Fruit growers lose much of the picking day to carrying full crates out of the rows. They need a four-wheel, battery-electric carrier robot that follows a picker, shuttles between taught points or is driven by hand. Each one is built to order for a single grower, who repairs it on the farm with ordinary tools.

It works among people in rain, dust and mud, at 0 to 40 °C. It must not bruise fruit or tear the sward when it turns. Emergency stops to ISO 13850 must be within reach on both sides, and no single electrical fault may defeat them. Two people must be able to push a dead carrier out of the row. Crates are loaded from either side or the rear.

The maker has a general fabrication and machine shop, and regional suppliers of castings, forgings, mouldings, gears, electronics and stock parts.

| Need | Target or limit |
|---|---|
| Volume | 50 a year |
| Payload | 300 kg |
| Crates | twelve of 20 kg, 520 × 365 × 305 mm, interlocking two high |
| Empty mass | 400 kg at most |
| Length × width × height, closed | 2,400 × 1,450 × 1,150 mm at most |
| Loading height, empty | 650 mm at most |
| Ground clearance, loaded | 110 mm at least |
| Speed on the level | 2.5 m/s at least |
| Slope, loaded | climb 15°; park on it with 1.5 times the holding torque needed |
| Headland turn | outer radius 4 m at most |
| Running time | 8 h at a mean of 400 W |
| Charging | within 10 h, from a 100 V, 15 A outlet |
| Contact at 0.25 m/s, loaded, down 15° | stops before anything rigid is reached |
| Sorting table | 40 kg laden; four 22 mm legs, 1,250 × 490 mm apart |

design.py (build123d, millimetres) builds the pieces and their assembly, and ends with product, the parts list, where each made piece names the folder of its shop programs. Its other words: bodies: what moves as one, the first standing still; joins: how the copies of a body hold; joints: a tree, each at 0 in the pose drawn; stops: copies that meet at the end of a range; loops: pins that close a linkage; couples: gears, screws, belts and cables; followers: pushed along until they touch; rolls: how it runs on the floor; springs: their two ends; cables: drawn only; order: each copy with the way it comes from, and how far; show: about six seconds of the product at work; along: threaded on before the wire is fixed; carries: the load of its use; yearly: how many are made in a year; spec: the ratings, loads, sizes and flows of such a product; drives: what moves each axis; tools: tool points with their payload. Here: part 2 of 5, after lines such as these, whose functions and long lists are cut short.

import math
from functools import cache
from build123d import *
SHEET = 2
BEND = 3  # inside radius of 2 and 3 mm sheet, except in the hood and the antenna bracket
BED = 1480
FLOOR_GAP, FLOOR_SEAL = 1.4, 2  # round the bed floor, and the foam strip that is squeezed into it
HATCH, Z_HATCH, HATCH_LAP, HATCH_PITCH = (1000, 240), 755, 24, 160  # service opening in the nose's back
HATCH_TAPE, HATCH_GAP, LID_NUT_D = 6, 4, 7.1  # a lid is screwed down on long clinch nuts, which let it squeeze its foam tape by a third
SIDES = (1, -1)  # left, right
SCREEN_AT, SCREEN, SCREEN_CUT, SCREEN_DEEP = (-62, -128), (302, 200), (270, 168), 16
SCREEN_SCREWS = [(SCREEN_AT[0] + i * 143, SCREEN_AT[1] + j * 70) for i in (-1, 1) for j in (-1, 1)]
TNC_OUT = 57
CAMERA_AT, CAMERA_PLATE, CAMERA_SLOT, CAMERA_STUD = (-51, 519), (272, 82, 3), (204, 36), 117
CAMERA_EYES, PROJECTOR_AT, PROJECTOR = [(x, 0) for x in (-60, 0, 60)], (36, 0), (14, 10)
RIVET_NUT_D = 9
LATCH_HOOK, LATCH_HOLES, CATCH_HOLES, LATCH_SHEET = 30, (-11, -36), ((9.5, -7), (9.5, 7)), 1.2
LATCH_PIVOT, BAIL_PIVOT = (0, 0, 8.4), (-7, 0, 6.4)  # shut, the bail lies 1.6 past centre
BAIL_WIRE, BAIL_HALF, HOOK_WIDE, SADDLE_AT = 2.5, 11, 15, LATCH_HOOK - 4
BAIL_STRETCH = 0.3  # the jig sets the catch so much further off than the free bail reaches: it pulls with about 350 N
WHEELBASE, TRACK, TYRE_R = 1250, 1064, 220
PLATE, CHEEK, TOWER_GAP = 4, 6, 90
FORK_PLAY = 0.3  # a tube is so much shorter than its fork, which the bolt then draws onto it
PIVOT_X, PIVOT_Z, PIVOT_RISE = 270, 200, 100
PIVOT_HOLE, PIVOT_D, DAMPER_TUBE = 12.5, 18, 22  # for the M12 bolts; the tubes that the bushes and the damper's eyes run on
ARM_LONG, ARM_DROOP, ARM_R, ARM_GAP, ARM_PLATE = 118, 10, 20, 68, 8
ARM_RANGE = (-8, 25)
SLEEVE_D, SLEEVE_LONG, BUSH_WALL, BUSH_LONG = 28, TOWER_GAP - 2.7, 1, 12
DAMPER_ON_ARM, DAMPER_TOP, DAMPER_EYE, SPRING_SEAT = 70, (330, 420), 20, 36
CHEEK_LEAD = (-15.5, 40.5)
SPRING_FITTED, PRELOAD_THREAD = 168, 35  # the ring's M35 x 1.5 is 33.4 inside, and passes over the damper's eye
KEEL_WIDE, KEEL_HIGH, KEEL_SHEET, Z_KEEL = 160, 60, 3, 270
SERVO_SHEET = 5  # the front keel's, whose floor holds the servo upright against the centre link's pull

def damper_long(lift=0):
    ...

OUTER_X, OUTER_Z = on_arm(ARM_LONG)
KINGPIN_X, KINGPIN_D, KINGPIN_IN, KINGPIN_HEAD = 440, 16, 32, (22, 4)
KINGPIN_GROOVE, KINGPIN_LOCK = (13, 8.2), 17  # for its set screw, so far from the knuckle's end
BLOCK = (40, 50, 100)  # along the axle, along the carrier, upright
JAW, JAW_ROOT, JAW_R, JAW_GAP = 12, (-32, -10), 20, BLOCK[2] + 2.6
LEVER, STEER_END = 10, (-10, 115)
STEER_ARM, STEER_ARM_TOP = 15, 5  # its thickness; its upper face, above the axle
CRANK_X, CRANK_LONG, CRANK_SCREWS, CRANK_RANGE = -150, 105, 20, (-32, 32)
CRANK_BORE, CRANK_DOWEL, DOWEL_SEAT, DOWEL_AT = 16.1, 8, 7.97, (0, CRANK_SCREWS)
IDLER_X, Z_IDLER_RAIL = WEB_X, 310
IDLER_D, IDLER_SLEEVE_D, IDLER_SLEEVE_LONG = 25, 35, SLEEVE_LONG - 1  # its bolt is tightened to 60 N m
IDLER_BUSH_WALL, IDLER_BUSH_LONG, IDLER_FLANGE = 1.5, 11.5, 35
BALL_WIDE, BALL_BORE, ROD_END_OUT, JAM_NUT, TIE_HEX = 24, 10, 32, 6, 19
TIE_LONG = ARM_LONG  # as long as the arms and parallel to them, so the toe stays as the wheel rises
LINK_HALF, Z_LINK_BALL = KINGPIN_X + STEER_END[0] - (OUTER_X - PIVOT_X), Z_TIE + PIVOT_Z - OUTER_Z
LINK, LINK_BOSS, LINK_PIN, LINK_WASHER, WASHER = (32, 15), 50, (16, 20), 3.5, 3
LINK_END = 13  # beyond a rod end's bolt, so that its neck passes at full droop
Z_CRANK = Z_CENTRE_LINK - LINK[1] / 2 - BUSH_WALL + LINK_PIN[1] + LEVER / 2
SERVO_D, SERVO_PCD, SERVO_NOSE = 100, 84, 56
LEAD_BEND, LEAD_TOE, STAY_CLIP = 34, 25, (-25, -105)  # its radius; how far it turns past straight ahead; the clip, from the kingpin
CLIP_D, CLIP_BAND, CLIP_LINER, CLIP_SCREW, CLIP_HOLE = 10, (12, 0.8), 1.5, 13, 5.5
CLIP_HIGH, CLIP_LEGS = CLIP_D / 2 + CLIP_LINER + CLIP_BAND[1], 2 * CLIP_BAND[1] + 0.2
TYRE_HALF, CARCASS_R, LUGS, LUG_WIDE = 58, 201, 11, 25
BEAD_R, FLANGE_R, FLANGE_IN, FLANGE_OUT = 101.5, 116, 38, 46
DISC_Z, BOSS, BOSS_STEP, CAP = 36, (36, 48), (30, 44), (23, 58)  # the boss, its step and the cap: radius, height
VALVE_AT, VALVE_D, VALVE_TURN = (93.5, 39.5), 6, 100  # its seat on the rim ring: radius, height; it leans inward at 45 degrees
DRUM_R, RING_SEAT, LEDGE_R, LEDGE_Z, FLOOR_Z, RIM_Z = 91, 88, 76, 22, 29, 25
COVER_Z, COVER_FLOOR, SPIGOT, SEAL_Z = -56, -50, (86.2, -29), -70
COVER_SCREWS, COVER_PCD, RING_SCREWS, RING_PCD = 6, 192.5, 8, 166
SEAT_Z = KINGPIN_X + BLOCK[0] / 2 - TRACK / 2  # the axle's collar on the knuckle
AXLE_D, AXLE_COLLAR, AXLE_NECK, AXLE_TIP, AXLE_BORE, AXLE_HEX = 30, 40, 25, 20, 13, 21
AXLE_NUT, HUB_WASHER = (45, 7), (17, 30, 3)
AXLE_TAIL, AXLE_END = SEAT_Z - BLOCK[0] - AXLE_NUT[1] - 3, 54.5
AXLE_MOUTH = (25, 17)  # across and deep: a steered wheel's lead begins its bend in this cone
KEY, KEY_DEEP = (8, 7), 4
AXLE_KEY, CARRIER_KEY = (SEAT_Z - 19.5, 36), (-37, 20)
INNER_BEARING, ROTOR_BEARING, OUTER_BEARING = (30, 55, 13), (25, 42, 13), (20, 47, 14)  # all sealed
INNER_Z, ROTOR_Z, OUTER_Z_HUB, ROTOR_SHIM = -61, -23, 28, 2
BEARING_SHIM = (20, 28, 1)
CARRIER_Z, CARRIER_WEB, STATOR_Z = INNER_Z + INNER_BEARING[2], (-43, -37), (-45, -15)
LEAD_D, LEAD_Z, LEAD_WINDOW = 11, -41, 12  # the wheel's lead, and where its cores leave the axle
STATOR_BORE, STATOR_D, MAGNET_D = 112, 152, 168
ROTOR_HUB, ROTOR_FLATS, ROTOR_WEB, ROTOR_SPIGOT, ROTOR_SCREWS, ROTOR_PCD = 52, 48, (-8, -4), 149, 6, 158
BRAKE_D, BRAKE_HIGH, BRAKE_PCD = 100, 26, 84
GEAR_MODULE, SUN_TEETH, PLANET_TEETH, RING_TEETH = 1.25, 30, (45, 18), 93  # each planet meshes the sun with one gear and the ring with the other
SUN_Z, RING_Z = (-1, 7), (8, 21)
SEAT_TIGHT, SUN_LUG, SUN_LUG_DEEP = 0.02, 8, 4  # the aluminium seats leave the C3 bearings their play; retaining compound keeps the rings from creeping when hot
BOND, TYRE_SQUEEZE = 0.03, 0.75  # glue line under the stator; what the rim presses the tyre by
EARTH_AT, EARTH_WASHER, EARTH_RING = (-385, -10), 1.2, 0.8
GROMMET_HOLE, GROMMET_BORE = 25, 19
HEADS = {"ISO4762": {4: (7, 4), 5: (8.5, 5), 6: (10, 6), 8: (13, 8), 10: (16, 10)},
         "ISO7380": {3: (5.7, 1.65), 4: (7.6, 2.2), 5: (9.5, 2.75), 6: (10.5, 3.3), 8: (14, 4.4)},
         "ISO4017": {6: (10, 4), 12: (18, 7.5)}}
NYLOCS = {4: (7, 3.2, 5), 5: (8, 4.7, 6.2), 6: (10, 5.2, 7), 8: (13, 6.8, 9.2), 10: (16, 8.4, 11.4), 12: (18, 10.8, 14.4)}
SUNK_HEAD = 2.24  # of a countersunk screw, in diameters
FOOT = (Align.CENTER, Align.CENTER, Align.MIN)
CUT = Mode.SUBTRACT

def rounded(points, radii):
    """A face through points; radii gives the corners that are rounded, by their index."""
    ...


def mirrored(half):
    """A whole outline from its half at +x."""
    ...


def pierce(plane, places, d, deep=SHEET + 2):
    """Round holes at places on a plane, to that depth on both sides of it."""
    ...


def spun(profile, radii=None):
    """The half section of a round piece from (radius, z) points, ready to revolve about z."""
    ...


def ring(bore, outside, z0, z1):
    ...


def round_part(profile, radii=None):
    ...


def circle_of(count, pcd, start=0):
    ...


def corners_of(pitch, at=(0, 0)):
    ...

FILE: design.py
# ---- Suspension and steering
def make_arm_plate():
    with BuildPart() as plate:
        with BuildSketch(), Locations((ARM_LONG / 2, 0)):
            SlotCenterToCenter(ARM_LONG, 2 * ARM_R)
        extrude(amount=ARM_PLATE / 2, both=True)
        pierce(Plane.XY, [(0, 0), (ARM_LONG, 0)], SLEEVE_D + 0.2, ARM_PLATE)
        pierce(Plane.XY, [(DAMPER_ON_ARM, 0)], PIVOT_HOLE, ARM_PLATE)
    return plate.part


def bush_profile(bore, outside, z0, z1, edge=0.5):
    """A sleeve with all four edges broken."""
    a, b = bore / 2, outside / 2
    return [(a + edge, z0), (b - edge, z0), (b, z0 + edge), (b, z1 - edge), (b - edge, z1), (a + edge, z1), (a, z1 - edge), (a, z0 + edge)]


ARM_SLEEVE = bush_profile(PIVOT_D + 2 * BUSH_WALL, SLEEVE_D, -SLEEVE_LONG / 2, SLEEVE_LONG / 2)


def make_arm_sleeve():
    return round_part(ARM_SLEEVE)


def tube_profile(d, gap):
    return bush_profile(12.2, d - 0.05, (FORK_PLAY - gap) / 2, (gap - FORK_PLAY) / 2)


def make_fork_tube(d, gap):
    """The bolt clamps it between two plates, and an arm's bushes or a damper's eye run on it"""
    return round_part(tube_profile(d, gap))


def spacer_profile(gap):
    return bush_profile(DAMPER_TUBE + 0.2, DAMPER_TUBE + 5, DAMPER_EYE / 2, gap / 2 - FORK_PLAY)


def make_spacer(gap):
    """Rides on a damper's tube, and keeps the eye in the middle"""
    return round_part(spacer_profile(gap))


CHEEK_HOLES = [(0, 0), (0, PIVOT_RISE)]


def make_cheek(steered):
    """Side of an upright, about its lower pivot. The steered one is open for the steering arm and the motor lead; its neck bears 90 MPa under the payload."""
    axle, reach = TYRE_R - OUTER_Z, KINGPIN_X - OUTER_X
    if steered:
        tip, low, high = reach + JAW_ROOT[1], axle - JAW_GAP / 2, axle + JAW_GAP / 2
        front = [(tip, low - JAW - 4), (tip, low + 4), (14, 22), (-23, 31), (-23, 57), (14, 74), (tip, high - 4), (tip, high + JAW + 4)]
        back, throat = [(-52, 84), (-52, 42), (-20, 2)], {5: 14, 4: 14}
    else:
        tip = reach + BLOCK[0] / 2 - 6
        front = [(20, -20), (tip, axle - BLOCK[1] / 2 - 6), (tip, axle + BLOCK[1] / 2 + 6)]
        back, throat = [(-40, 66), (-40, 34), (-20, 8)], {}
    outline = [(-20, front[0][1]), *front, (20, PIVOT_RISE + 20), (-20, PIVOT_RISE + 20), *back]
    with BuildPart() as cheek:
        extrude(rounded(outline, dict.fromkeys(range(len(outline)), 4) | throat), CHEEK / 2, both=True)
        pierce(Plane.XY, CHEEK_HOLES, PIVOT_HOLE)
        if not steered:
            pierce(Plane.XY, [CHEEK_LEAD], GROMMET_HOLE)
    return cheek.part


def make_kingpin_jaw():
    half = TOWER_GAP / 2
    outline = [(JAW_ROOT[0], -half), (JAW_ROOT[1], -half), (JAW_R, -12), (JAW_R, 12), (JAW_ROOT[1], half), (JAW_ROOT[0], half)]
    with BuildPart() as jaw:
        extrude(rounded(outline, {2: 15, 3: 15}), JAW / 2, both=True)
        pierce(Plane.XY, [(0, 0)], KINGPIN_D + 2 * BUSH_WALL, JAW)
    return jaw.part


KEYWAY_TO = AXLE_D / 2 + 3.3


def axle_block(size):
    """Flat bar, bored along x for the wheel's axle, with a keyway to each side."""
    with BuildPart() as block:
        Box(*size)
        pierce(Plane.YZ, [(0, 0)], AXLE_D, BLOCK[0])
        Box(BLOCK[0], 2 * KEYWAY_TO, KEY[0], mode=CUT)
    return block.part


def tap_hole(d, pitch, deep):
    """Section of a blind tapped hole from z = 0 down, with the drilled run-out below the thread."""
    core, end = (d - pitch) / 2, deep + 3 * pitch
    return [(0, 0), (d / 2, 0), (d / 2, -deep), (core, -deep), (core, -end), (0, -end - core * math.tan(math.radians(31)))]


KINGPIN_LOCKS = [(0, s * (BLOCK[2] / 2 - KINGPIN_LOCK)) for s in SIDES]


def make_knuckle():
    """One bore, reamed through, lines up its two kingpins"""
    with BuildPart() as knuckle:
        add(axle_block(BLOCK))
        pierce(Plane.XY, [(0, 0)], KINGPIN_D, BLOCK[2])
        pierce(Plane.XZ.offset(BLOCK[1] / 2), KINGPIN_LOCKS, 8, BLOCK[1] / 2)
    return knuckle.part


REAR_BLOCK = (BLOCK[0], TOWER_GAP, BLOCK[1])


def make_rear_hub_block():
    return axle_block(REAR_BLOCK)


def kingpin_profile():
    """z = 0 is the knuckle's end."""
    r, groove, head = KINGPIN_D / 2 - 0.015, KINGPIN_GROOVE[0] / 2, KINGPIN_HEAD[0] / 2
    under, (a, b) = (JAW_GAP - BLOCK[2]) / 2 + JAW + 1, (s * KINGPIN_GROOVE[1] / 2 - KINGPIN_LOCK for s in (-1, 1))
    top = under + KINGPIN_HEAD[1]
    return [(0, -KINGPIN_IN), (r - 1, -KINGPIN_IN), (r, 1 - KINGPIN_IN), (r, a), (groove, a), (groove, b), (r, b), (r, under), (head, under), (head, top - 0.5), (head - 0.5, top), (0, top)]


def make_kingpin():
    return round_part(kingpin_profile())


def make_steering_arm():
    """About the kingpin. Its end leans inward, for Ackermann steering."""
    x, y = STEER_END
    outline = [(-16, BLOCK[1] / 2), (16, BLOCK[1] / 2), (x + 13, y + 14), (x - 15, y + 14)]
    with BuildPart() as arm:
        extrude(rounded(outline, {2: 13, 3: 13}), STEER_ARM / 2, both=True)
        pierce(Plane.XY, [STEER_END], BALL_BORE, STEER_ARM)
    return arm.part


def make_lead_stay():
    """About the kingpin. It is welded to the knuckle's front, and carries the clip of the wheel's lead."""
    (x, y), root = STAY_CLIP, -BLOCK[1] / 2
    outline = [(-14, root), (-14, y + 28), (x - 4, y + 10), (x - 4, y - 10), (x + CLIP_SCREW + 10, y - 10), (14, root)]
    with BuildPart() as stay:
        extrude(rounded(outline, {1: 12, 2: 5, 3: 5, 4: 8}), PLATE / 2, both=True)
        pierce(Plane.XY, [(x + CLIP_SCREW, y)], CLIP_HOLE)
    return stay.part


def link_lever(root):
    """Crank or idler, from its pivot to the tapped hole for the centre link's pin."""
    with BuildPart() as lever:
        extrude(rounded(mirrored([(16, -CRANK_LONG - 16), (root, 0), (root, root)]), {0: 15, 1: 20, 2: root - 6, 3: root - 6, 4: 20, 5: 15}), LEVER / 2, both=True)
        pierce(Plane.XY, [(0, -CRANK_LONG)], 12, LEVER)
    return lever.part


def make_crank():
    with BuildPart() as crank:
        add(link_lever(34))
        pierce(Plane.XY, circle_of(4, 2 * CRANK_SCREWS, 45), 9, LEVER)
        pierce(Plane.XY, [(0, 0)], CRANK_BORE, LEVER)  # the servo's pilot
        pierce(Plane.XY, [DOWEL_AT], DOWEL_SEAT, LEVER)
    return crank.part


def make_idler_arm():
    with BuildPart() as arm:
        add(link_lever(30))
        pierce(Plane.XY, [(0, 0)], 12, LEVER)
    return arm.part


IDLER_SLEEVE = bush_profile(IDLER_D + 2 * IDLER_BUSH_WALL, IDLER_SLEEVE_D, -IDLER_SLEEVE_LONG / 2, IDLER_SLEEVE_LONG / 2, edge=1)


def make_idler_sleeve():
    return round_part(IDLER_SLEEVE)


LINK_PINS = [(CRANK_X, 0), (IDLER_X, 0)]


def make_centre_link():
    """Its bosses keep the bar's section round the bushes."""
    with BuildPart() as link:
        with BuildSketch() as outline:
            SlotOverall(2 * (LINK_HALF + LINK_END), LINK[0])
            with Locations(*LINK_PINS):
                Circle(LINK_BOSS / 2)
            fillet([v for v in outline.vertices() if abs(v.Y) > 1 and abs(v.X) < LINK_HALF - LINK[0] / 2], LINK_BOSS)
        extrude(amount=LINK[1] / 2, both=True)
        pierce(Plane.XY, LINK_PINS, LINK_PIN[0] + 2 * BUSH_WALL, LINK[1])
        pierce(Plane.XY, corners_of((2 * LINK_HALF, 0)), BALL_BORE, LINK[1])
    return link.part


TIE_BAR = TIE_LONG - 2 * ROD_END_OUT


def make_tie_rod():
    with BuildPart() as rod:
        with BuildSketch():
            RegularPolygon(TIE_HEX / 2, 6, major_radius=False)
        extrude(amount=TIE_BAR / 2, both=True)
        pierce(Plane.XY, [(0, 0)], 12, TIE_BAR)
    return rod.part


# ---- In-wheel drive. Motor kit and gear set come to order from their makers
COVER_TAP, RING_TAP, RIM_TAP = 14, 8, 10.5
INNER_SEAT, ROTOR_BORE, OUTER_SEAT = ((outside - SEAT_TIGHT) / 2 for _, outside, _ in (INNER_BEARING, ROTOR_BEARING, OUTER_BEARING))
RING_HEAD_Z = LEDGE_Z - 5
SHELL_BORE = [(20.5, BOSS[1]), (20, BOSS[1] - 0.5), (20, OUTER_Z_HUB + OUTER_BEARING[2]), (OUTER_SEAT, OUTER_Z_HUB + OUTER_BEARING[2]),
              (OUTER_SEAT, FLOOR_Z + 0.5), (OUTER_SEAT + 0.5, FLOOR_Z), (LEDGE_R, FLOOR_Z), (LEDGE_R, LEDGE_Z), (RING_SEAT, LEDGE_Z),
              (RING_SEAT, RING_HEAD_Z), (DRUM_R, RING_HEAD_Z - 3), (DRUM_R, 1 - FLANGE_IN), (DRUM_R + 0.6, -FLANGE_IN)]
SHELL_SEAT = [(BEAD_R - 0.5, -FLANGE_IN), (BEAD_R, 0.5 - FLANGE_IN), (BEAD_R, RIM_Z - 1)]
SHELL_REBATE = [(BEAD_R - 1, RIM_Z), (DRUM_R - 0.04, RIM_Z), (DRUM_R - 0.04, DISC_Z), (DRUM_R - 1, DISC_Z + 1)]
SHELL_DISH = [(82, DISC_Z + 1), (BOSS[0] + 2, DISC_Z)]
SHELL_BOSS = [(BOSS[0], BOSS_STEP[1]), BOSS_STEP, (BOSS_STEP[0], BOSS[1] - 1), (BOSS_STEP[0] - 1, BOSS[1])]
COVER_PLACES, RIM_PLACES = circle_of(COVER_SCREWS, COVER_PCD), circle_of(COVER_SCREWS, COVER_PCD, 180 / COVER_SCREWS)


def make_wheel_shell():
    """Drum and dished outer disc in one casting; the tyre slides onto the drum."""
    profile = SHELL_BORE + SHELL_SEAT + SHELL_REBATE + SHELL_DISH + SHELL_BOSS
    with BuildPart() as shell:
        revolve(spun(profile, {profile.index(SHELL_DISH[1]): 3}), Axis.Z)
        with Locations(*[Pos(x, y, -FLANGE_IN) * Rot(180, 0, 0) for x, y in COVER_PLACES]):
            add(COVER_HOLE, mode=CUT)
        with Locations(*[Pos(x, y, LEDGE_Z) * Rot(180, 0, 0) for x, y in circle_of(RING_SCREWS, RING_PCD, 45)]):
            add(RING_HOLE, mode=CUT)
        pierce(Plane.XY, RIM_PLACES, 5.5, FLANGE_IN + 1)
    return shell.part


RIM_BACK = [(BEAD_R - 1, RIM_Z), (BEAD_R, RIM_Z + 1), (BEAD_R, FLANGE_IN), (FLANGE_R - 1, FLANGE_IN), (FLANGE_R, FLANGE_IN + 1)]
RIM_FRONT = [(FLANGE_R, FLANGE_OUT - 1.5), (FLANGE_R - 1.5, FLANGE_OUT), (106, FLANGE_OUT), (103, 42), (96, 42), (DRUM_R, DISC_Z + 1)]
RIM_BORE = [(DRUM_R, RIM_Z + 0.5), (DRUM_R + 0.5, RIM_Z)]
VALVE = Rot(0, 0, VALVE_TURN) * Pos(VALVE_AT[0], 0, VALVE_AT[1]) * Rot(0, -45, 0)


def make_rim_ring():
    """The outer half of the split rim. Six screws from behind let it go, and the tyre comes off while the motor stays shut."""
    with BuildPart() as rim:
        revolve(spun(RIM_BACK + RIM_FRONT + RIM_BORE), Axis.Z)
        with Locations(*[Pos(x, y, RIM_Z) * Rot(180, 0, 0) for x, y in RIM_PLACES]):
            add(RIM_HOLE, mode=CUT)
        pierce(VALVE, [(0, 0)], VALVE_D, 15)
    return rim.part


COVER_HOLE, RING_HOLE, RIM_HOLE = (round_part(tap_hole(5, 0.8, deep)) for deep in (COVER_TAP, RING_TAP, RIM_TAP))
SEAL, O_RING, O_RING_Z = (40, 55, 7), (176, 3), -33.5
GROOVE_R, GROOVE_WIDE = DRUM_R - 2.4, 4
COVER_BORE = [(INNER_SEAT + 0.5, CARRIER_Z), (INNER_SEAT, CARRIER_Z - 0.5), (INNER_SEAT, INNER_Z), (24.5, INNER_Z),
              (24.5, SEAL_Z + SEAL[2]), (SEAL[1] / 2, SEAL_Z + SEAL[2]), (SEAL[1] / 2, SEAL_Z + 0.5), (SEAL[1] / 2 + 0.5, SEAL_Z)]
COVER_BACK = [(35, SEAL_Z), (38, COVER_Z), (BEAD_R + 1, COVER_Z), (BEAD_R + 3, -FLANGE_OUT), (FLANGE_R - 1.5, -FLANGE_OUT), (FLANGE_R, 1.5 - FLANGE_OUT),
              (FLANGE_R, -FLANGE_IN - 1), (FLANGE_R - 1, -FLANGE_IN)]
SPIGOT_R = DRUM_R - 0.03
COVER_SPIGOT = [(SPIGOT_R, -FLANGE_IN), (SPIGOT_R, O_RING_Z - GROOVE_WIDE / 2), (GROOVE_R, O_RING_Z - GROOVE_WIDE / 2), (GROOVE_R, O_RING_Z + GROOVE_WIDE / 2),
                (SPIGOT_R, O_RING_Z + GROOVE_WIDE / 2), (SPIGOT_R, SPIGOT[1] - 0.7), (SPIGOT_R - 0.7, SPIGOT[1])]
COVER_POCKET = [(SPIGOT[0], SPIGOT[1]), (SPIGOT[0] - 0.6, COVER_FLOOR), (38, COVER_FLOOR), (35, CARRIER_Z)]


def make_wheel_cover():
    """Closes the drum, carries the inner bearing and the seal, and is the inner half of the split rim."""
    profile = COVER_BORE + COVER_BACK + COVER_SPIGOT + COVER_POCKET
    with BuildPart() as cover:
        revolve(spun(profile, {len(profile) - 2: 3, len(profile) - 3: 3}), Axis.Z)
        pierce(Plane.XY.offset(COVER_Z), COVER_PLACES + RIM_PLACES, 5.5, 19)
    return cover.part


HUB_CAP = [(0, CAP[1]), (CAP[0] - 8, CAP[1]), (CAP[0] - 7, CAP[1] - 1), (CAP[0] - 1.5, CAP[1] - 1), (CAP[0], CAP[1] - 2.5), (CAP[0], BOSS[1]), (20.045, BOSS[1]),
           (20.045, BOSS[1] - 5), (19.5, BOSS[1] - 5.5), (16, BOSS[1] - 5.5), (16, AXLE_END + 1), (0, AXLE_END + 1)]


def make_hub_cap():
    return round_part(HUB_CAP)


HEX_Z = ROTOR_Z + ROTOR_BEARING[2]
NUT_Z = OUTER_Z_HUB + OUTER_BEARING[2]
SHANK_Z, SHANK_R, NECK_Z = SEAT_Z - BLOCK[0] + 1, AXLE_D / 2 - 0.01, ROTOR_Z - ROTOR_SHIM - 0.5
AXLE_INBOARD = [(SHANK_R - 1.2, AXLE_TAIL), (SHANK_R, AXLE_TAIL + 1.2), (SHANK_R, SHANK_Z - 2.5), (SHANK_R - 1.1, SHANK_Z - 2.5), (SHANK_R - 1.1, SHANK_Z),
                (SHANK_R, SHANK_Z), (SHANK_R, SEAT_Z), (AXLE_COLLAR / 2, SEAT_Z)]
AXLE_OUTBOARD = [(AXLE_COLLAR / 2, INNER_Z - 1), (AXLE_COLLAR / 2 - 1, INNER_Z), (AXLE_D / 2, INNER_Z), (AXLE_D / 2, NECK_Z - 0.5), (AXLE_D / 2 - 0.5, NECK_Z), (AXLE_NECK / 2, NECK_Z),
                 (AXLE_NECK / 2, HEX_Z + 0.5), (12, HEX_Z + 1), (12, OUTER_Z_HUB - 4), (AXLE_TIP / 2, OUTER_Z_HUB - 2), (AXLE_TIP / 2, NUT_Z - 1.5), (AXLE_TIP / 2 - 0.5, NUT_Z - 1),
                 (6.9, NUT_Z - 1), (6.9, NUT_Z + 1.5), (8, NUT_Z + 1.5), (8, AXLE_END - 1.2), (6.8, AXLE_END)]
AXLE_CONE = [(AXLE_BORE / 2, AXLE_TAIL + AXLE_MOUTH[1]), (AXLE_MOUTH[0] / 2, AXLE_TAIL)]
AXLE_BORE_END = LEAD_Z + LEAD_WINDOW / 2
AXLE_KEYWAYS = {1: (AXLE_KEY, CARRIER_KEY), -1: (AXLE_KEY,)}  # by the side that they look to


def make_axle():
    """Stands still: keyed to the knuckle, it takes the stator's and the planets' torque, and the leads pass through it."""
    with BuildPart() as axle:
        revolve(spun([*AXLE_CONE, *AXLE_INBOARD, *AXLE_OUTBOARD, (1.73, AXLE_END), (0, AXLE_END - 3), (0, AXLE_BORE_END + 2.4), (AXLE_BORE / 2, AXLE_BORE_END)]), Axis.Z)
        with BuildSketch(Plane.XY.offset(HEX_Z + 1)):
            Circle(AXLE_D)
            RegularPolygon(AXLE_HEX / 2, 6, major_radius=False, mode=CUT)
        extrude(amount=OUTER_Z_HUB - HEX_Z, mode=CUT)
        for s, keys in AXLE_KEYWAYS.items():
            with BuildSketch(Plane.YZ.offset(s * (AXLE_D / 2 - KEY_DEEP))):
                for z, long in keys:
                    with Locations((0, z)):
                        SlotOverall(long, KEY[0], rotation=90)
            extrude(amount=s * KEY[1], mode=CUT)
        pierce(Plane.YZ.offset(-AXLE_D / 2), [(0, LEAD_Z)], LEAD_WINDOW, AXLE_D / 2 - 2)
    return axle.part


CARRIER_HUB, CARRIER_TOP, CARRIER_BORE = 22, ROTOR_Z - ROTOR_SHIM, AXLE_D / 2 + 0.015
CARRIER_OUTSIDE = [(19, CARRIER_Z), (19, CARRIER_Z + 0.5), (CARRIER_HUB, CARRIER_Z + 0.5), (CARRIER_HUB, CARRIER_WEB[0]), (STATOR_BORE / 2 - 0.5, CARRIER_WEB[0]),
                   (STATOR_BORE / 2 - BOND, CARRIER_WEB[0] + 1), (STATOR_BORE / 2 - BOND, STATOR_Z[1]), (STATOR_BORE / 2 + 2, STATOR_Z[1]), (STATOR_BORE / 2 + 2, STATOR_Z[1] + 2)]
CARRIER_POCKET = [(BRAKE_D / 2 + 1, STATOR_Z[1] + 2), (BRAKE_D / 2 + 1, CARRIER_WEB[1]), (CARRIER_HUB, CARRIER_WEB[1]), (CARRIER_HUB, CARRIER_TOP)]
CARRIER_INSIDE = [(AXLE_D / 2 + 0.5, CARRIER_TOP), (CARRIER_BORE, CARRIER_TOP - 0.5), (CARRIER_BORE, CARRIER_Z + 0.5), (AXLE_D / 2 + 0.5, CARRIER_Z)]


def make_stator_carrier():
    """Its slot is open toward the cover: the leads are drawn into the axle first, and the carrier slides home over them."""
    with BuildPart() as carrier:
        revolve(spun(CARRIER_OUTSIDE + CARRIER_POCKET + CARRIER_INSIDE), Axis.Z)
        with Locations((KEYWAY_TO / 2, 0, CARRIER_Z)):
            Box(KEYWAY_TO, KEY[0], CARRIER_TOP - CARRIER_Z, align=FOOT, mode=CUT)
        with Locations((-STATOR_BORE / 2, 0, CARRIER_Z)):
            Box(STATOR_BORE, LEAD_WINDOW, AXLE_BORE_END - CARRIER_Z, align=FOOT, mode=CUT)
        pierce(Plane.XY.offset(CARRIER_WEB[0]), circle_of(3, BRAKE_PCD), 4.5, 7)
    return carrier.part


ROTOR_FOOT, ROTOR_BACK, ROTOR_R = ROTOR_Z - 1.2, ROTOR_WEB[0] - 2, MAGNET_D / 2 + 1
ROTOR_OUTSIDE = [(ROTOR_HUB / 2 - 1, ROTOR_FOOT), (ROTOR_HUB / 2, ROTOR_FOOT + 1), (ROTOR_HUB / 2, ROTOR_BACK), (ROTOR_SPIGOT / 2 - 0.5, ROTOR_BACK),
                 (ROTOR_SPIGOT / 2 - 0.02, ROTOR_BACK + 0.5), (ROTOR_SPIGOT / 2 - 0.02, ROTOR_WEB[0]), (ROTOR_R, ROTOR_WEB[0]), (ROTOR_R, ROTOR_WEB[1])]
ROTOR_INSIDE = [(ROTOR_BORE + 0.5, ROTOR_WEB[1]), (ROTOR_BORE, ROTOR_WEB[1] - 0.5), (ROTOR_BORE, ROTOR_Z), (19, ROTOR_Z), (19, ROTOR_FOOT)]
SUN_LUGS, ROTOR_PLACES = circle_of(2, ROTOR_BEARING[1] - 2, 90), circle_of(ROTOR_SCREWS, ROTOR_PCD)


def make_rotor_disc():
    """The magnet ring is screwed on round its spigot; two notches drive the sun gear, and two flats the brake's disc."""
    with BuildPart() as disc:
        revolve(spun(ROTOR_OUTSIDE + ROTOR_INSIDE), Axis.Z)
        with Locations(*[(s * (ROTOR_FLATS / 2 + 5), 0, ROTOR_Z - 2) for s in SIDES]):
            Box(10, ROTOR_HUB, ROTOR_BACK - ROTOR_Z + 1, align=FOOT, mode=CUT)
        pierce(Plane.XY.offset(ROTOR_WEB[1]), SUN_LUGS, SUN_LUG, SUN_LUG_DEEP)
        with Locations(*[(x, y, ROTOR_WEB[1]) for x, y in ROTOR_PLACES]):
            CounterSinkHole(2.25, 4.5, 8, 90)
    return disc.part


def make_stator():
    with BuildPart() as stator:
        revolve(spun(ring(STATOR_BORE, STATOR_D, *STATOR_Z)), Axis.Z)
        revolve(spun(ring(STATOR_BORE + 10, STATOR_D - 6, STATOR_Z[0] - 3, STATOR_Z[1] + 3), {k: 2.5 for k in range(4)}), Axis.Z)  # end turns
    return stator.part


def make_magnet_ring():
    r, out, seat, (end, top) = STATOR_D / 2 + 0.6, MAGNET_D / 2, ROTOR_SPIGOT / 2, STATOR_Z
    with BuildPart() as rotor:
        revolve(spun([(r, end), (out, end), (out, ROTOR_WEB[0]), (seat + 0.5, ROTOR_WEB[0]), (seat, ROTOR_WEB[0] - 0.5), (seat, top + 1), (r, top + 1)]), Axis.Z)
        pierce(Plane.XY.offset(ROTOR_WEB[0]), ROTOR_PLACES, 4, 8)
    return rotor.part


BRAKE_DISC = (84, CARRIER_WEB[1] + 18, CARRIER_WEB[1] + 22)


def make_brake_body():
    """A flat hub brake that is made to order, with a coil that is overexcited to open it"""
    z0, z1, (d, a, b) = CARRIER_WEB[1], CARRIER_WEB[1] + BRAKE_HIGH, BRAKE_DISC
    with BuildPart() as body:
        revolve(spun([(30, z0), (BRAKE_D / 2, z0), (BRAKE_D / 2, z1), (30, z1), (30, b + 0.2), (d / 2 + 1, b + 0.2), (d / 2 + 1, a - 0.2), (30, a - 0.2)]), Axis.Z)
        pierce(Plane.XY.offset(z0), circle_of(3, BRAKE_PCD), 4, 9)
    return body.part


def make_brake_disc():
    d, a, b = BRAKE_DISC
    with BuildPart() as disc:
        revolve(spun([(0, a - 4), (29, a - 4), (29, a), (d / 2, a), (d / 2, b), (29, b), (29, b + 3), (0, b + 3)]), Axis.Z)
        with BuildSketch(Plane.XY.offset(a - 4)):
            Circle(ROTOR_HUB / 2 + 0.04)
            Rectangle(ROTOR_FLATS + 0.08, 2 * ROTOR_HUB, mode=Mode.INTERSECT)
        extrude(amount=b - a + 7, mode=CUT)
        chamfer(disc.faces().sort_by(Axis.Z)[-1].inner_wires().edges(), 1.5)  # finds the rotor's flats
    return disc.part


SUN_R, RING_R = GEAR_MODULE * SUN_TEETH / 2, GEAR_MODULE * RING_TEETH / 2
PLANET_R = [GEAR_MODULE * teeth / 2 for teeth in PLANET_TEETH]
SUN_HUB, SHIELD_Z = ROTOR_BEARING[1] / 2 + 0.03, (SUN_Z[0] - 2, SUN_Z[0] - 1)


def make_sun_gear():
    with BuildPart() as sun:
        revolve(spun([(17.5, HEX_Z), (SUN_HUB - 0.5, HEX_Z), (SUN_HUB, HEX_Z + 0.5), (SUN_HUB, SHIELD_Z[1]), (SUN_R, SHIELD_Z[1]), (SUN_R, SUN_Z[1] - 1), (SUN_R - 1, SUN_Z[1]),
                      (15, SUN_Z[1]), (15, HEX_Z + 1), (17.5, HEX_Z + 1)]), Axis.Z)
        with Locations(*[(x, y, ROTOR_WEB[1]) for x, y in SUN_LUGS]):
            Cylinder(SUN_LUG / 2 - 0.02, SUN_LUG_DEEP - 0.5, align=(Align.CENTER, Align.CENTER, Align.MAX))
    return sun.part


def make_planet_carrier():
    """Its three stepped planets turn on their pins; they are drawn as one with it, at the pitch circles"""
    plate, mouth, top = RING_R - 2, AXLE_NECK / 2 + 0.05, OUTER_Z_HUB - BEARING_SHIM[2]
    with BuildPart() as carrier:
        revolve(spun([(0, HEX_Z + 3.5), (AXLE_HEX / 2 - 0.3, HEX_Z + 3.5), (mouth, HEX_Z + 1.2), (mouth, HEX_Z), (14.4, HEX_Z), (14.4, LEDGE_Z), (plate, LEDGE_Z),
                      (plate, top), (0, top)]), Axis.Z)
        with Locations(*[(x, y, SUN_Z[0]) for x, y in circle_of(3, 2 * (SUN_R + PLANET_R[0]))]):
            Cylinder(PLANET_R[0] - 0.1, SUN_Z[1] - SUN_Z[0], align=FOOT)
            Cylinder(PLANET_R[1] - 0.1, RING_Z[1] - SUN_Z[0], align=FOOT)
            Cylinder(6, LEDGE_Z - SUN_Z[0], align=FOOT)
        with BuildSketch(Plane.XY.offset(HEX_Z)):
            RegularPolygon(AXLE_HEX / 2 + 0.03, 6, major_radius=False)
        extrude(amount=OUTER_Z_HUB - HEX_Z, mode=CUT)
    return carrier.part


def make_ring_gear():
    """With the pressed cup that keeps the grease from the motor. The sun's teeth pass the hole in it, and its hub runs there."""
    hole, cup, seat = SUN_HUB + 0.5, SUN_R + 2 * PLANET_R[0] + 2, RING_SEAT - 0.03
    with BuildPart() as gear:
        revolve(spun([(hole, SHIELD_Z[0]), (cup + 1, SHIELD_Z[0]), (cup + 1, RING_HEAD_Z), (seat, RING_HEAD_Z), (seat, LEDGE_Z - 0.5), (seat - 0.5, LEDGE_Z), (RING_R, LEDGE_Z),
                      (RING_R, RING_Z[0]), (RING_R + 6, RING_Z[0]), (RING_R + 6, RING_HEAD_Z), (cup, RING_HEAD_Z), (cup, SHIELD_Z[1]), (hole, SHIELD_Z[1])]), Axis.Z)
        pierce(Plane.XY.offset(LEDGE_Z), circle_of(RING_SCREWS, RING_PCD, 45), 5.5, 6)
    return gear.part


LUG_ROWS = [(TYRE_HALF, 0, 176, TYRE_R - 16), (42, 0.5, 170, TYRE_R - 7), (26, 4.5, 170, TYRE_R - 2), (9, 9, 170, TYRE_R - 0.3), (-9, 10.5, 170, TYRE_R - 0.3)]  # z, sweep, root, top


def make_tyre():
    """Farm tyre with staggered lugs that sweep toward the crown."""
    ribs = [(186.5 + 2.1 * k + dr, 47.5 - 3 * k + dz) for k in range(4) for dr, dz in ((0, 0), (2, -0.2), (2.6, -1.4))]  # round the shoulder
    wall = [(BEAD_R - TYRE_SQUEEZE, FLANGE_IN + TYRE_SQUEEZE), (FLANGE_R + 1, FLANGE_IN + TYRE_SQUEEZE), (FLANGE_R + 3, 47), (125, 49), (126, 51), (128, 51.5), (129, 50.5), (134, 52), (135, 54),
            (160, 56), (161, 54.5), (165, 54.2), (166, 55.5), (168, 55.3), (169, 53.8), (178, 53), *ribs, (195, 35), (CARCASS_R - 2, 22), (CARCASS_R, 7)]
    sections = [Rot(0, 0, sweep) * Wire.make_polygon([(root, -LUG_WIDE / 2 - 4, z), (top, -LUG_WIDE / 2, z), (top, LUG_WIDE / 2, z), (root, LUG_WIDE / 2 + 4, z)])
                for z, sweep, root, top in LUG_ROWS]
    lug = Solid.make_loft(sections, ruled=True)
    with BuildPart() as tyre:
        revolve(spun([*wall, *((r, -z) for r, z in wall[::-1])]), Axis.Z)
        add([Rot(0, 0, (k + 0.4) * 180 / LUGS) * (lug.mirror(Plane.XY) if k % 2 else lug) for k in range(2 * LUGS)])
    return tyre.part


def make_tyre_valve():
    """With its cap. The tyre is filled with foam through it."""
    r = VALVE_D / 2 + 0.02
    return round_part([(0, -7), (r - 0.4, -7), (r, -6.6), (r, 0.2), (3.5, 0.2), (3.5, 9), (4.5, 9), (4.5, 17), (3.5, 18), (0, 18)])


# ---- Standard parts
def hex_head(flats, z0, z1):
    return Solid.extrude(Pos(0, 0, z0) * rounded(circle_of(6, flats / math.cos(math.pi / 6)), {}), (0, 0, z1 - z0))


@cache
def make_screw(kind, d, long):
    wide, high = HEADS[kind][d]
    point = 0.1 * d
    with BuildPart() as screw:
        revolve(spun([(0, 0), (0, -long), (d / 2 - point, -long), (d / 2, point - long), (d / 2, 0)]), Axis.Z)
        if kind == "ISO4017":
            add(hex_head(wide, 0, high))
        else:
            top = wide / 2 - 0.4 if kind == "ISO4762" else 0.24 * wide
            side = high - 0.4 if kind == "ISO4762" else 0.25 * high
            revolve(spun([(0, 0), (wide / 2, 0), (wide / 2, side), (top, high), (0, high)]), Axis.Z)
            add(hex_head(0.75 * d if kind == "ISO4762" else 0.55 * d, 0.45 * high, high), mode=CUT)
    return screw.part

def make_sunk_screw(d, long):
    head = SUNK_HEAD * d / 2
    with BuildPart() as screw:
        revolve(spun([(0, 0), (0, -long), (0.4 * d, -long), (d / 2, 0.1 * d - long), (d / 2, d / 2 - head), (head, 0)]), Axis.Z)
        add(hex_head(0.6 * d, -0.4 * d, 0), mode=CUT)
    return screw.part


def make_set_screw(d, long):
    with BuildPart() as screw:
        revolve(spun([(0, 0), (0, -long), (0.4 * d, -long), (d / 2, 0.1 * d - long), (d / 2, 0)]), Axis.Z)
        add(hex_head(d / 2, -d / 2, 0), mode=CUT)
    return screw.part


def make_axle_nut():
    with BuildPart() as nut:
        revolve(spun(ring(AXLE_D, AXLE_NUT[0], 0, AXLE_NUT[1])), Axis.Z)
        with PolarLocations(AXLE_NUT[0] / 2, 4):
            Box(4, 5, AXLE_NUT[1], align=FOOT, mode=CUT)
    return nut.part


@cache
def make_nut(d, flats, high, crown=0):
    with BuildPart() as nut:
        add(hex_head(flats, 0, high))
        if crown:
            Cylinder(0.46 * flats, crown, align=FOOT)
        Cylinder(d / 2, 4 * high, mode=CUT)
    return nut.part


def make_nyloc(d):
    return make_nut(d, *NYLOCS[d])


def make_shoulder_screw(d, shoulder, thread, tail, head, high):
    with BuildPart() as screw:
        revolve(spun([(0, high), (head / 2 - 0.6, high), (head / 2, high - 0.6), (head / 2, 0), (d / 2 - 0.02, 0), (d / 2 - 0.02, -shoulder),
                      (thread / 2, -shoulder), (thread / 2, 1 - shoulder - tail), (thread / 2 - 1, -shoulder - tail), (0, -shoulder - tail)]), Axis.Z)
        add(hex_head(d / 2, high / 2, high), mode=CUT)
    return screw.part


def make_flanged_bush(bore, flange, long=BUSH_LONG, wall=BUSH_WALL):
    r, seat = bore / 2, bore / 2 + wall + 0.03
    return round_part([(r, wall), (flange / 2, wall), (flange / 2, 0), (seat, 0), (seat, wall - long), (r, wall - long)])


def make_bearing_ring(bearing, outer):
    """The outer ring is drawn with the balls and the seals, which lie below its faces."""
    bore, outside, wide = bearing
    land = 0.16 * (outside - bore)
    a, b, c = bore / 2 + land + 0.05, outside / 2 - land, outside / 2
    return round_part([(a, 0.3), (b, 0.3), (b, 0), (c, 0), (c, wide), (b, wide), (b, wide - 0.3), (a, wide - 0.3)] if outer else ring(bore, bore + 2 * land, 0, wide))


def make_shaft_seal():
    a, b, wide = SEAL[0] / 2 - 0.3, SEAL[1] / 2 + 0.1, SEAL[2]  # lip and rubber case as they are before fitting
    return round_part([(a + 1, 0), (b, 0), (b, wide), (b - 2, wide), (b - 2, 2), (a + 3, 2), (a + 3, wide - 1), (a, wide - 2)])


def make_o_ring():
    with BuildPart() as seal:
        Torus(GROOVE_R + 1.2, O_RING[1] / 2)
    return seal.part


def make_key(long):
    with BuildPart() as key:
        with BuildSketch():
            SlotOverall(long, KEY[0])
        extrude(amount=KEY[1])
    return key.part


def make_rivet_nut():
    r = RIVET_NUT_D / 2 + 0.04
    return round_part([(3.1, 0), (5, 0), (r, r - 5), (r, -11), (3, -11), (3, -4.5), (3.1, -4.5)])


def make_clinch_nut():
    """A threaded standoff, its head flush with the sheet's far face."""
    return round_part(ring(5, LID_NUT_D, 0, SHEET + HATCH_GAP))


def make_eye_bolt():
    with BuildPart() as eye:
        revolve(spun([(0, -13), (3, -13), (3, 0), (10, 0), (8, 6), (0, 6)]), Axis.Z)
        with Locations(Pos(0, 0, 18) * Rot(90, 0, 0)):
            Torus(13, 3.5)
    return eye.part


def make_grommet(wall, lip=2):
    a, b = GROMMET_BORE / 2, GROMMET_HOLE / 2
    return round_part([(a, 2), (b + 2, 2), (b + 2, 0), (b, 0), (b, -wall), (b + lip, -wall), (b + lip, -wall - 2), (a, -wall - 2)])


def make_axle_grommet():
    """Lines the axle's mouth with a bell that has the lead's bend."""
    mouth, bore, deep = AXLE_MOUTH[0] / 2, AXLE_BORE / 2 + 0.2, AXLE_MOUTH[1]
    outside = [(mouth + 1.5, 1.5), (mouth + 1.5, 0), (mouth + 0.2, 0), (bore, -deep), (bore, -deep - 4)]
    return round_part([(LEAD_D / 2, -deep - 4), (LEAD_D / 2, 10 - deep), (mouth, 1.5), *outside], {1: LEAD_BEND - LEAD_D / 2})


def make_clip_band():
    """A P-clip lies on z = 0; the lead runs along y, and the screw is at +x."""
    wide, thick = CLIP_BAND
    r, bend, upper, end = CLIP_HIGH - thick / 2, 1.9, CLIP_LEGS - thick / 2, CLIP_SCREW + 6
    fall = math.degrees(math.asin((CLIP_HIGH - upper - bend) / (r + bend)))
    foot = (r + bend) * math.cos(math.radians(fall))
    with BuildPart() as band:
        with BuildLine(Plane.XZ) as path:
            Line((end, thick / 2), (0, thick / 2))
            CenterArc((0, CLIP_HIGH), r, -90, -270 - fall)
            CenterArc((foot, upper + bend), bend, 180 - fall, 90 + fall)
            Line((foot, upper), (end, upper))
        with BuildSketch(Plane((end, 0, thick / 2), (0, 1, 0), (-1, 0, 0))):
            Rectangle(wide, thick)
        sweep(path=path.line)
        pierce(Plane.XY, [(CLIP_SCREW, 0)], 5.3)
        fillet(band.edges().filter_by(Axis.Z).group_by(Axis.X)[-1], 0.4 * wide)
    return band.part


def make_clip_liner():
    """A rubber channel round the band's edges."""
    wide, thick = CLIP_BAND
    with BuildPart() as liner:
        with BuildSketch(Plane.YZ) as channel:
            with Locations((0, CLIP_LINER / 2)):
                Rectangle(wide + 2.4, CLIP_LINER + 2 * thick)
            with Locations((0, thick / 2)):
                Rectangle(wide + 0.1, thick + 0.1, mode=CUT)
            with Locations((0, -0.5)):
                Rectangle(wide - 4, 1.2, mode=CUT)
        extrude(amount=5.3)
        revolve(channel.sketch, Axis((0, 0, CLIP_HIGH), (0, 1, 0)), 285)
        split(bisect_by=Plane.XY)  # the screw presses its lips flat
    return liner.part


def make_window_liner():
    """Guards the lead's cores in the axle's window"""
    return round_part(ring(LEAD_WINDOW - 1.6, LEAD_WINDOW + 0.1, -7, -1.5))


def make_blind_rivet(grip):
    """As set, with the rest of its mandrel."""
    return round_part([(0, 1.7), (2.7, 1.4), (4.2, 0.6), (4.2, 0), (2, 0), (2, -grip), (2.9, -grip - 1.6), (2.15, -grip - 4), (0, -grip - 4)])


def make_dowel(d, long):
    return round_part([(0, 0), (d / 2 - 0.8, 0), (d / 2, 0.8), (d / 2, long - 0.8), (d / 2 - 0.8, long), (0, long)])


def make_gasket(opening, at, screws):
    """Four lengths of tape on the lid, bonded at their butts and punched for the nuts; drawn as one frame, and before it is squeezed"""
    with BuildPart() as gasket:
        with BuildSketch():
            RectangleRounded(opening[0] + 2 * HATCH_LAP, opening[1] + 2 * HATCH_LAP, 12)
            RectangleRounded(*opening, 15, mode=CUT)
        extrude(amount=HATCH_TAPE / 2, both=True)
        pierce(Plane.XY, [(x - at[0], y - at[1]) for x, y in screws], LID_NUT_D + 0.4, HATCH_TAPE)
    return gasket.part


def make_floor_seal():
    with BuildPart() as seal:
        Box(FLOOR_SEAL, BED - 2 * (FLOOR_GAP + BEND), SHEET, align=FOOT)
    return seal.part


def make_ring_terminal():
    """Its wire leaves along +x."""
    with BuildPart() as terminal:
        with BuildSketch():
            Circle(4.75)
            Rectangle(7.1, 3.4, align=(Align.MIN, Align.CENTER))
            Circle(2.65, mode=CUT)
        extrude(amount=EARTH_RING)
        with BuildSketch(Plane.YZ.offset(6.5)), Locations((0, 2)):
            Circle(2)
            Circle(1.2, mode=CUT)
        extrude(amount=4.8)
    return terminal.part


def make_stud(d, long):
    return round_part([(0, 0), (d / 2, 0), (d / 2, long - 0.5), (d / 2 - 0.5, long), (0, long)])


def make_latch_base():
    wide, ear = 14.3, 5.1
    with BuildPart() as base:
        with Locations(((ear - 42) / 2, 0)):
            Box(42 + ear, wide, LATCH_SHEET, align=FOOT)
        with BuildSketch(Plane.XZ):  # two ears carry the pivot
            with Locations((0, LATCH_PIVOT[2])):
                Circle(ear)
            Rectangle(2 * ear, LATCH_PIVOT[2], align=(Align.CENTER, Align.MIN))
        extrude(amount=wide / 2, both=True)
        with Locations((0, 0, LATCH_SHEET)):
            Box(3 * ear, wide - 2 * LATCH_SHEET, 20, align=FOOT, mode=CUT)
        with Locations((SADDLE_AT / 2, 0)):
            Box(SADDLE_AT, wide, LATCH_SHEET, align=FOOT)
        with Locations((SADDLE_AT, 0)):  # its nose bears under the bail, close to the hook, when the load leans on the gate
            Box(LATCH_SHEET, 25, BAIL_PIVOT[2] - BAIL_WIRE / 2 - 0.1, align=FOOT)
        pierce(Plane.XY, [(x, 0) for x in LATCH_HOLES], 4.3)
        with Locations(Location(LATCH_PIVOT, (90, 0, 0))):
            Cylinder(1.5, 18.4)
    return base.part


def make_latch_lever():
    wide, top, tail, paddle = 17, 15, -47, 13
    with BuildPart() as lever:
        with BuildSketch(Plane.XZ):
            with Locations((0, LATCH_PIVOT[2])):
                Circle(top - LATCH_PIVOT[2])
            Polygon((0, top), (0.72 * tail, top), (0.72 * tail, top - 2.4), (BAIL_PIVOT[0] - 2, 3.2), (0, 2.4), align=None)
        extrude(amount=wide / 2, both=True)
        with Locations((tail / 2, 0, top - LATCH_SHEET - 10), (20, 0, top)):
            Box(80, wide - 2 * LATCH_SHEET, 20, mode=CUT)
        with BuildSketch(Plane.XY.offset(top - LATCH_SHEET)):  # the back widens into a finger paddle, and is open above the rivets
            Polygon((0, -wide / 2), (0, wide / 2), (-14, wide / 2), (tail + 10, paddle - 0.2), (tail + 10, 0.2 - paddle), (-14, -wide / 2), align=None)
            with Locations((tail + 8, 0)):
                Circle(paddle)
        extrude(amount=LATCH_SHEET)
        pierce(Plane.XY.offset(top), [(x, 0) for x in LATCH_HOLES], 9, 2)
        pierce(Plane.XZ, [LATCH_PIVOT[::2]], 3.1, wide)
        pierce(Plane.XZ, [BAIL_PIVOT[::2]], BAIL_WIRE + 0.1, wide)
    return lever.part


def make_latch_bail():
    """Stainless spring wire, as it is before the lever stretches it over the hook."""
    y, back, z, end = BAIL_HALF, BAIL_PIVOT[0] - BAIL_WIRE / 2, BAIL_PIVOT[2], LATCH_HOOK - BAIL_STRETCH + BAIL_WIRE / 2
    with BuildPart() as bail:
        with BuildLine():
            path = FilletPolyline((back, -y, z), (end, -y, z), (end, y, z), (back, y, z), radius=3)
        with BuildSketch(Plane((back, -y, z), (0, 1, 0), (1, 0, 0))):
            Circle(BAIL_WIRE / 2)
        sweep(path=path)
        with Locations(*[Location((BAIL_PIVOT[0], s * (y - 2), z), (90, 0, 0)) for s in SIDES]):
            Cylinder(BAIL_WIRE / 2 - 0.05, 4)
    return bail.part


def make_latch_catch():
    t, top, curl, lip = LATCH_SHEET, BAIL_PIVOT[2] + BAIL_WIRE / 2 + 0.1, BAIL_WIRE / 2, 3
    with BuildPart() as catch:
        with BuildSketch(), Locations((7.6, 0)):
            SlotOverall(25, 15, rotation=90)
        extrude(amount=t)
        with BuildSketch(Plane.XZ):  # the hook curls over the wire
            add(rounded([(-t, 0), (1, 0), (1, t), (0, t), (0, top), (lip, top), (lip, top + t), (-t, top + t)], {0: t, 4: curl, 7: curl + t}))
        extrude(amount=HOOK_WIDE / 2, both=True)
        pierce(Plane.XY, CATCH_HOLES, 4.3)
    return catch.part


def make_rod_end_body():
    """The ball's bore runs along z, the stud along +x."""
    with BuildPart() as body:
        Cylinder(16, 12)
        fillet(body.edges().filter_by(GeomType.CIRCLE), 1.8)
        revolve(rounded([(13, 0), (13, 5.5), (18, 6.5), (21, 6), (53, 6), (54, 5), (54, 0)], {}), Axis.X)
        Sphere(11.15, mode=CUT)
    return body.part


def make_rod_end_ball():
    with BuildPart() as ball:
        Sphere(11.1)
        Cylinder(6.6, BALL_WIDE)
        Cylinder(BALL_BORE / 2, BALL_WIDE, mode=CUT)
    return ball.part


DAMPER_LONG = damper_long()
DAMPER_MOUTH = SPRING_SEAT + 6 + DAMPER_LONG - damper_long(ARM_RANGE[1])  # meets the rod's boss at full bump
PISTON_Z = DAMPER_MOUTH + 10 + damper_long(ARM_RANGE[0]) - DAMPER_LONG  # tops out at full droop
PRELOAD_Z = SPRING_SEAT + SPRING_FITTED


def damper_eye(z):
    """Its corners are turned off to 32.6, so that the preload ring passes over it."""
    with BuildPart() as eye, Locations((0, 0, z)):
        Cylinder(DAMPER_TUBE / 2 + 5, DAMPER_EYE - 0.4, rotation=(90, 0, 0))
        Cylinder(16.3, 40, mode=Mode.INTERSECT)
    return eye.part


def make_damper_rod():
    """z runs from the lower eye to the upper one."""
    with BuildPart() as rod:
        revolve(spun([(0, 8), (8, 8), (8, SPRING_SEAT - 4), (29, SPRING_SEAT - 4), (29, SPRING_SEAT), (18, SPRING_SEAT), (18, SPRING_SEAT + 6), (6, SPRING_SEAT + 6),
                      (6, PISTON_Z), (12.45, PISTON_Z), (12.45, PISTON_Z + 25), (0, PISTON_Z + 25)]), Axis.Z)
        add(damper_eye(0))
        pierce(Plane.XZ, [(0, 0)], DAMPER_TUBE, DAMPER_EYE)
    return rod.part


def make_damper_body():
    top = DAMPER_LONG - 20
    with BuildPart() as body:
        revolve(spun([(6.05, DAMPER_MOUTH), (16, DAMPER_MOUTH), (16, PRELOAD_Z - 20), (PRELOAD_THREAD / 2, PRELOAD_Z - 20), (PRELOAD_THREAD / 2, top), (8, top + 4), (8, top + 12), (0, top + 12),
                      (0, top - 8), (12.5, top - 8), (12.5, DAMPER_MOUTH + 10), (6.05, DAMPER_MOUTH + 10)]), Axis.Z)
        add(damper_eye(DAMPER_LONG))
        pierce(Plane.XZ, [(0, DAMPER_LONG)], DAMPER_TUBE, DAMPER_EYE)
    return body.part


def make_preload_ring():
    with BuildPart() as nut:
        revolve(spun(ring(PRELOAD_THREAD, 58, PRELOAD_Z, PRELOAD_Z + 8)), Axis.Z)
        pierce(Plane.XY.offset(PRELOAD_Z + 8), circle_of(6, 58), 6, 5)
    return nut.part


SERVO_DROP = Z_KEEL + SERVO_SHEET - Z_CRANK - LEVER / 2


def make_servo_case():
    """Planetary gearbox, motor, brake and encoder in line; its flange stands on z = 0."""
    with BuildPart() as case:
        revolve(spun([(SERVO_NOSE / 2 + 0.05, -6), (SERVO_NOSE / 2 + 2.8, -6), (SERVO_NOSE / 2 + 2.8, 0), (SERVO_D / 2, 0), (SERVO_D / 2, 95), (40, 100), (40, 190), (34, 200), (0, 200),
                      (0, 40), (SERVO_NOSE / 2 + 3, 40), (SERVO_NOSE / 2 + 3, 20), (SERVO_NOSE / 2 + 0.05, 20)]), Axis.Z)
        with Locations((-44, 0, 150)):
            Box(20, 36, 50)
        pierce(Plane.XY, circle_of(4, SERVO_PCD, 45), 8, 18)
    return case.part


def make_servo_output():
    r = SERVO_NOSE / 2
    with BuildPart() as output:
        revolve(spun([(0, -SERVO_DROP - 5), (7.97, -SERVO_DROP - 5), (7.97, -SERVO_DROP), (r, -SERVO_DROP), (r, 20.1), (r + 2.9, 20.1), (r + 2.9, 39.9), (0, 39.9)]), Axis.Z)
        pierce(Plane.XY.offset(-SERVO_DROP), circle_of(4, 2 * CRANK_SCREWS, 45), 8, 19)
        pierce(Plane.XY.offset(-SERVO_DROP), [DOWEL_AT], CRANK_DOWEL + 0.02, LEVER + 1)
    return output.part


# ---- Panel parts: the panel's front is z = 0, and a threaded barrel reaches behind it.
def barrel(d, deep):
    return [(0, -deep), (d / 2 - 1.5, -deep), (d / 2 - 1.5, -14), (d / 2, -14), (d / 2, 0)]


def make_panel_nut(d):
    return make_nut(d, d + 5, 4)


def make_square_button():
    with BuildPart() as body:
        revolve(spun([*barrel(16, 34), (0, 0)]), Axis.Z)
        Box(22, 22, 8, align=FOOT)
    return body.part


def make_square_cap():
    with BuildPart() as cap:
        with Locations((0, 0, 8)):
            Box(18, 18, 3, align=FOOT)
        chamfer(cap.edges().group_by(Axis.Z)[-1], 0.8)
    return cap.part


def make_lit_button():
    return round_part([*barrel(16, 30), (18, 0), (18, 1), (16.5, 2.5), (15, 1), (11, 1), (10, 4), (8, 4), (8, 2), (0, 2)])


def make_lens():
    return round_part([(0, 2), (7.9, 2), (7.9, 6), (0, 6)], {2: 2.5})


def make_push_button():
    return round_part([*barrel(22, 44), (14.75, 0), (14.75, 10), (13.75, 11), (0, 11)])


def make_button_cap():
    return round_part([(0, 11), (11.5, 11), (11.5, 17), (0, 17)], {2: 1.5})


def make_mushroom():
    return round_part([(0, 11), (9, 11), (9, 18), (20, 18), (20, 29), (13, 33), (0, 33)], {4: 3})


def make_selector_knob():
    with BuildPart() as knob:
        revolve(spun([(0, 11), (12, 11), (12, 14), (0, 14)]), Axis.Z)
        with Locations((0, 0, 14)):
            Box(8, 26, 13, align=FOOT)
        fillet(knob.edges().group_by(Axis.Z)[-1], 2)
    return knob.part


def make_toggle():
    """With its rubber boot."""
    return round_part([*barrel(12, 28), (11, 0), (11, 3), (8, 5), (8, 9), (4, 13), (3.5, 28), (0, 28)], {10: 2})


def make_joystick():
    gaiter = [(26, 0), (26, 3), (20, 4), (19, 9), (15, 8), (14, 14), (10, 13), (9, 19), (7, 22)]
    grip = [(12, 30), (15, 44), (17, 46), (17, 52), (16, 53), (17, 54), (17, 62), (15, 64), (0, 64)]
    return round_part([*barrel(30, 40), *gaiter, *grip])


def make_patch():
    with BuildPart() as patch:
        Box(26, 30, 0.4, align=FOOT)
    return patch.part


def make_stub_antenna():
    return round_part([*barrel(16, 20), (26, 0), (26, 20), (20, 86), (0, 86)], {7: 3})


def make_disc_base():
    with BuildPart() as base:
        revolve(spun([(0, 18), (7.94, 18), (7.94, 0), (24, 0), (48, 14), (84, 30), (85, 35), (0, 35)]), Axis.Z)
        with Locations((0, -TNC_OUT, 2)):  # TNC socket
            Cylinder(5.55, 22, align=FOOT)
    return base.part


def make_antenna_plug():
    """The plug's top is z = 0, and its lead hangs down."""
    return round_part([(5.55, 0), (7.5, 0), (7.5, -16), (6, -17), (6, -24), (0, -24), (0, -9), (5.55, -9)])


def make_antenna_boot():
    return round_part([(0, -24), (5, -24), (5, -34), (2.6, -48), (0, -48)])


def make_radome():
    with BuildPart() as dome:
        with BuildSketch(Plane.XZ):
            with BuildLine():
                Polyline((0, 64), (0, 35), (82, 35), (81, 43))
                ThreePointArc((81, 43), (46, 58), (0, 64))
            make_face()
        revolve(axis=Axis.Z)
    return dome.part


def make_antenna_bolt():
    with BuildPart() as bolt:
        add(hex_head(24, 0, 8))
        Cylinder(7.94, 16, align=(Align.CENTER, Align.CENTER, Align.MAX))
    return bolt.part


def make_screen():
    with BuildPart() as screen:
        with BuildSketch():
            RectangleRounded(*SCREEN, 12)
        extrude(amount=10)
        fillet(screen.edges().group_by(Axis.Z)[-1], 2)
        with BuildSketch():
            RectangleRounded(SCREEN_CUT[0] - 2, SCREEN_CUT[1] - 2, 5)
        extrude(amount=-SCREEN_DEEP)
        with BuildSketch(Plane.XY.offset(10)):
            RectangleRounded(SCREEN[0] - 14, SCREEN[1] - 14, 6)
        extrude(amount=-2, mode=CUT)
        pierce(Plane.XY, [(x - SCREEN_AT[0], y - SCREEN_AT[1]) for x, y in SCREEN_SCREWS], 4, 7)
    return screen.part


def make_screen_glass():
    with BuildPart() as glass:
        with BuildSketch(Plane.XY.offset(8)):
            RectangleRounded(SCREEN[0] - 16, SCREEN[1] - 16, 5)
        extrude(amount=1.5)
    return glass.part


def make_camera():
    """Its flange lies on the back of the panel at z = 0, and its front stands in the slot."""
    with BuildPart() as camera:
        with BuildSketch(Plane.XY.offset(4)):
            SlotOverall(CAMERA_SLOT[0] - 2, CAMERA_SLOT[1] - 2)
        extrude(amount=-46)
        with BuildSketch():
            RectangleRounded(2 * CAMERA_STUD + 18, 46, 8)
        extrude(amount=-3)
        pierce(Plane.XY, corners_of((2 * CAMERA_STUD, 0)), 4.5)
        pierce(Plane.XY.offset(4), CAMERA_EYES, 24, 3)
        with BuildSketch(Plane.XY.offset(4)), Locations(PROJECTOR_AT):
            RectangleRounded(*PROJECTOR, 2)
        extrude(amount=-1.5, mode=CUT)
    return camera.part
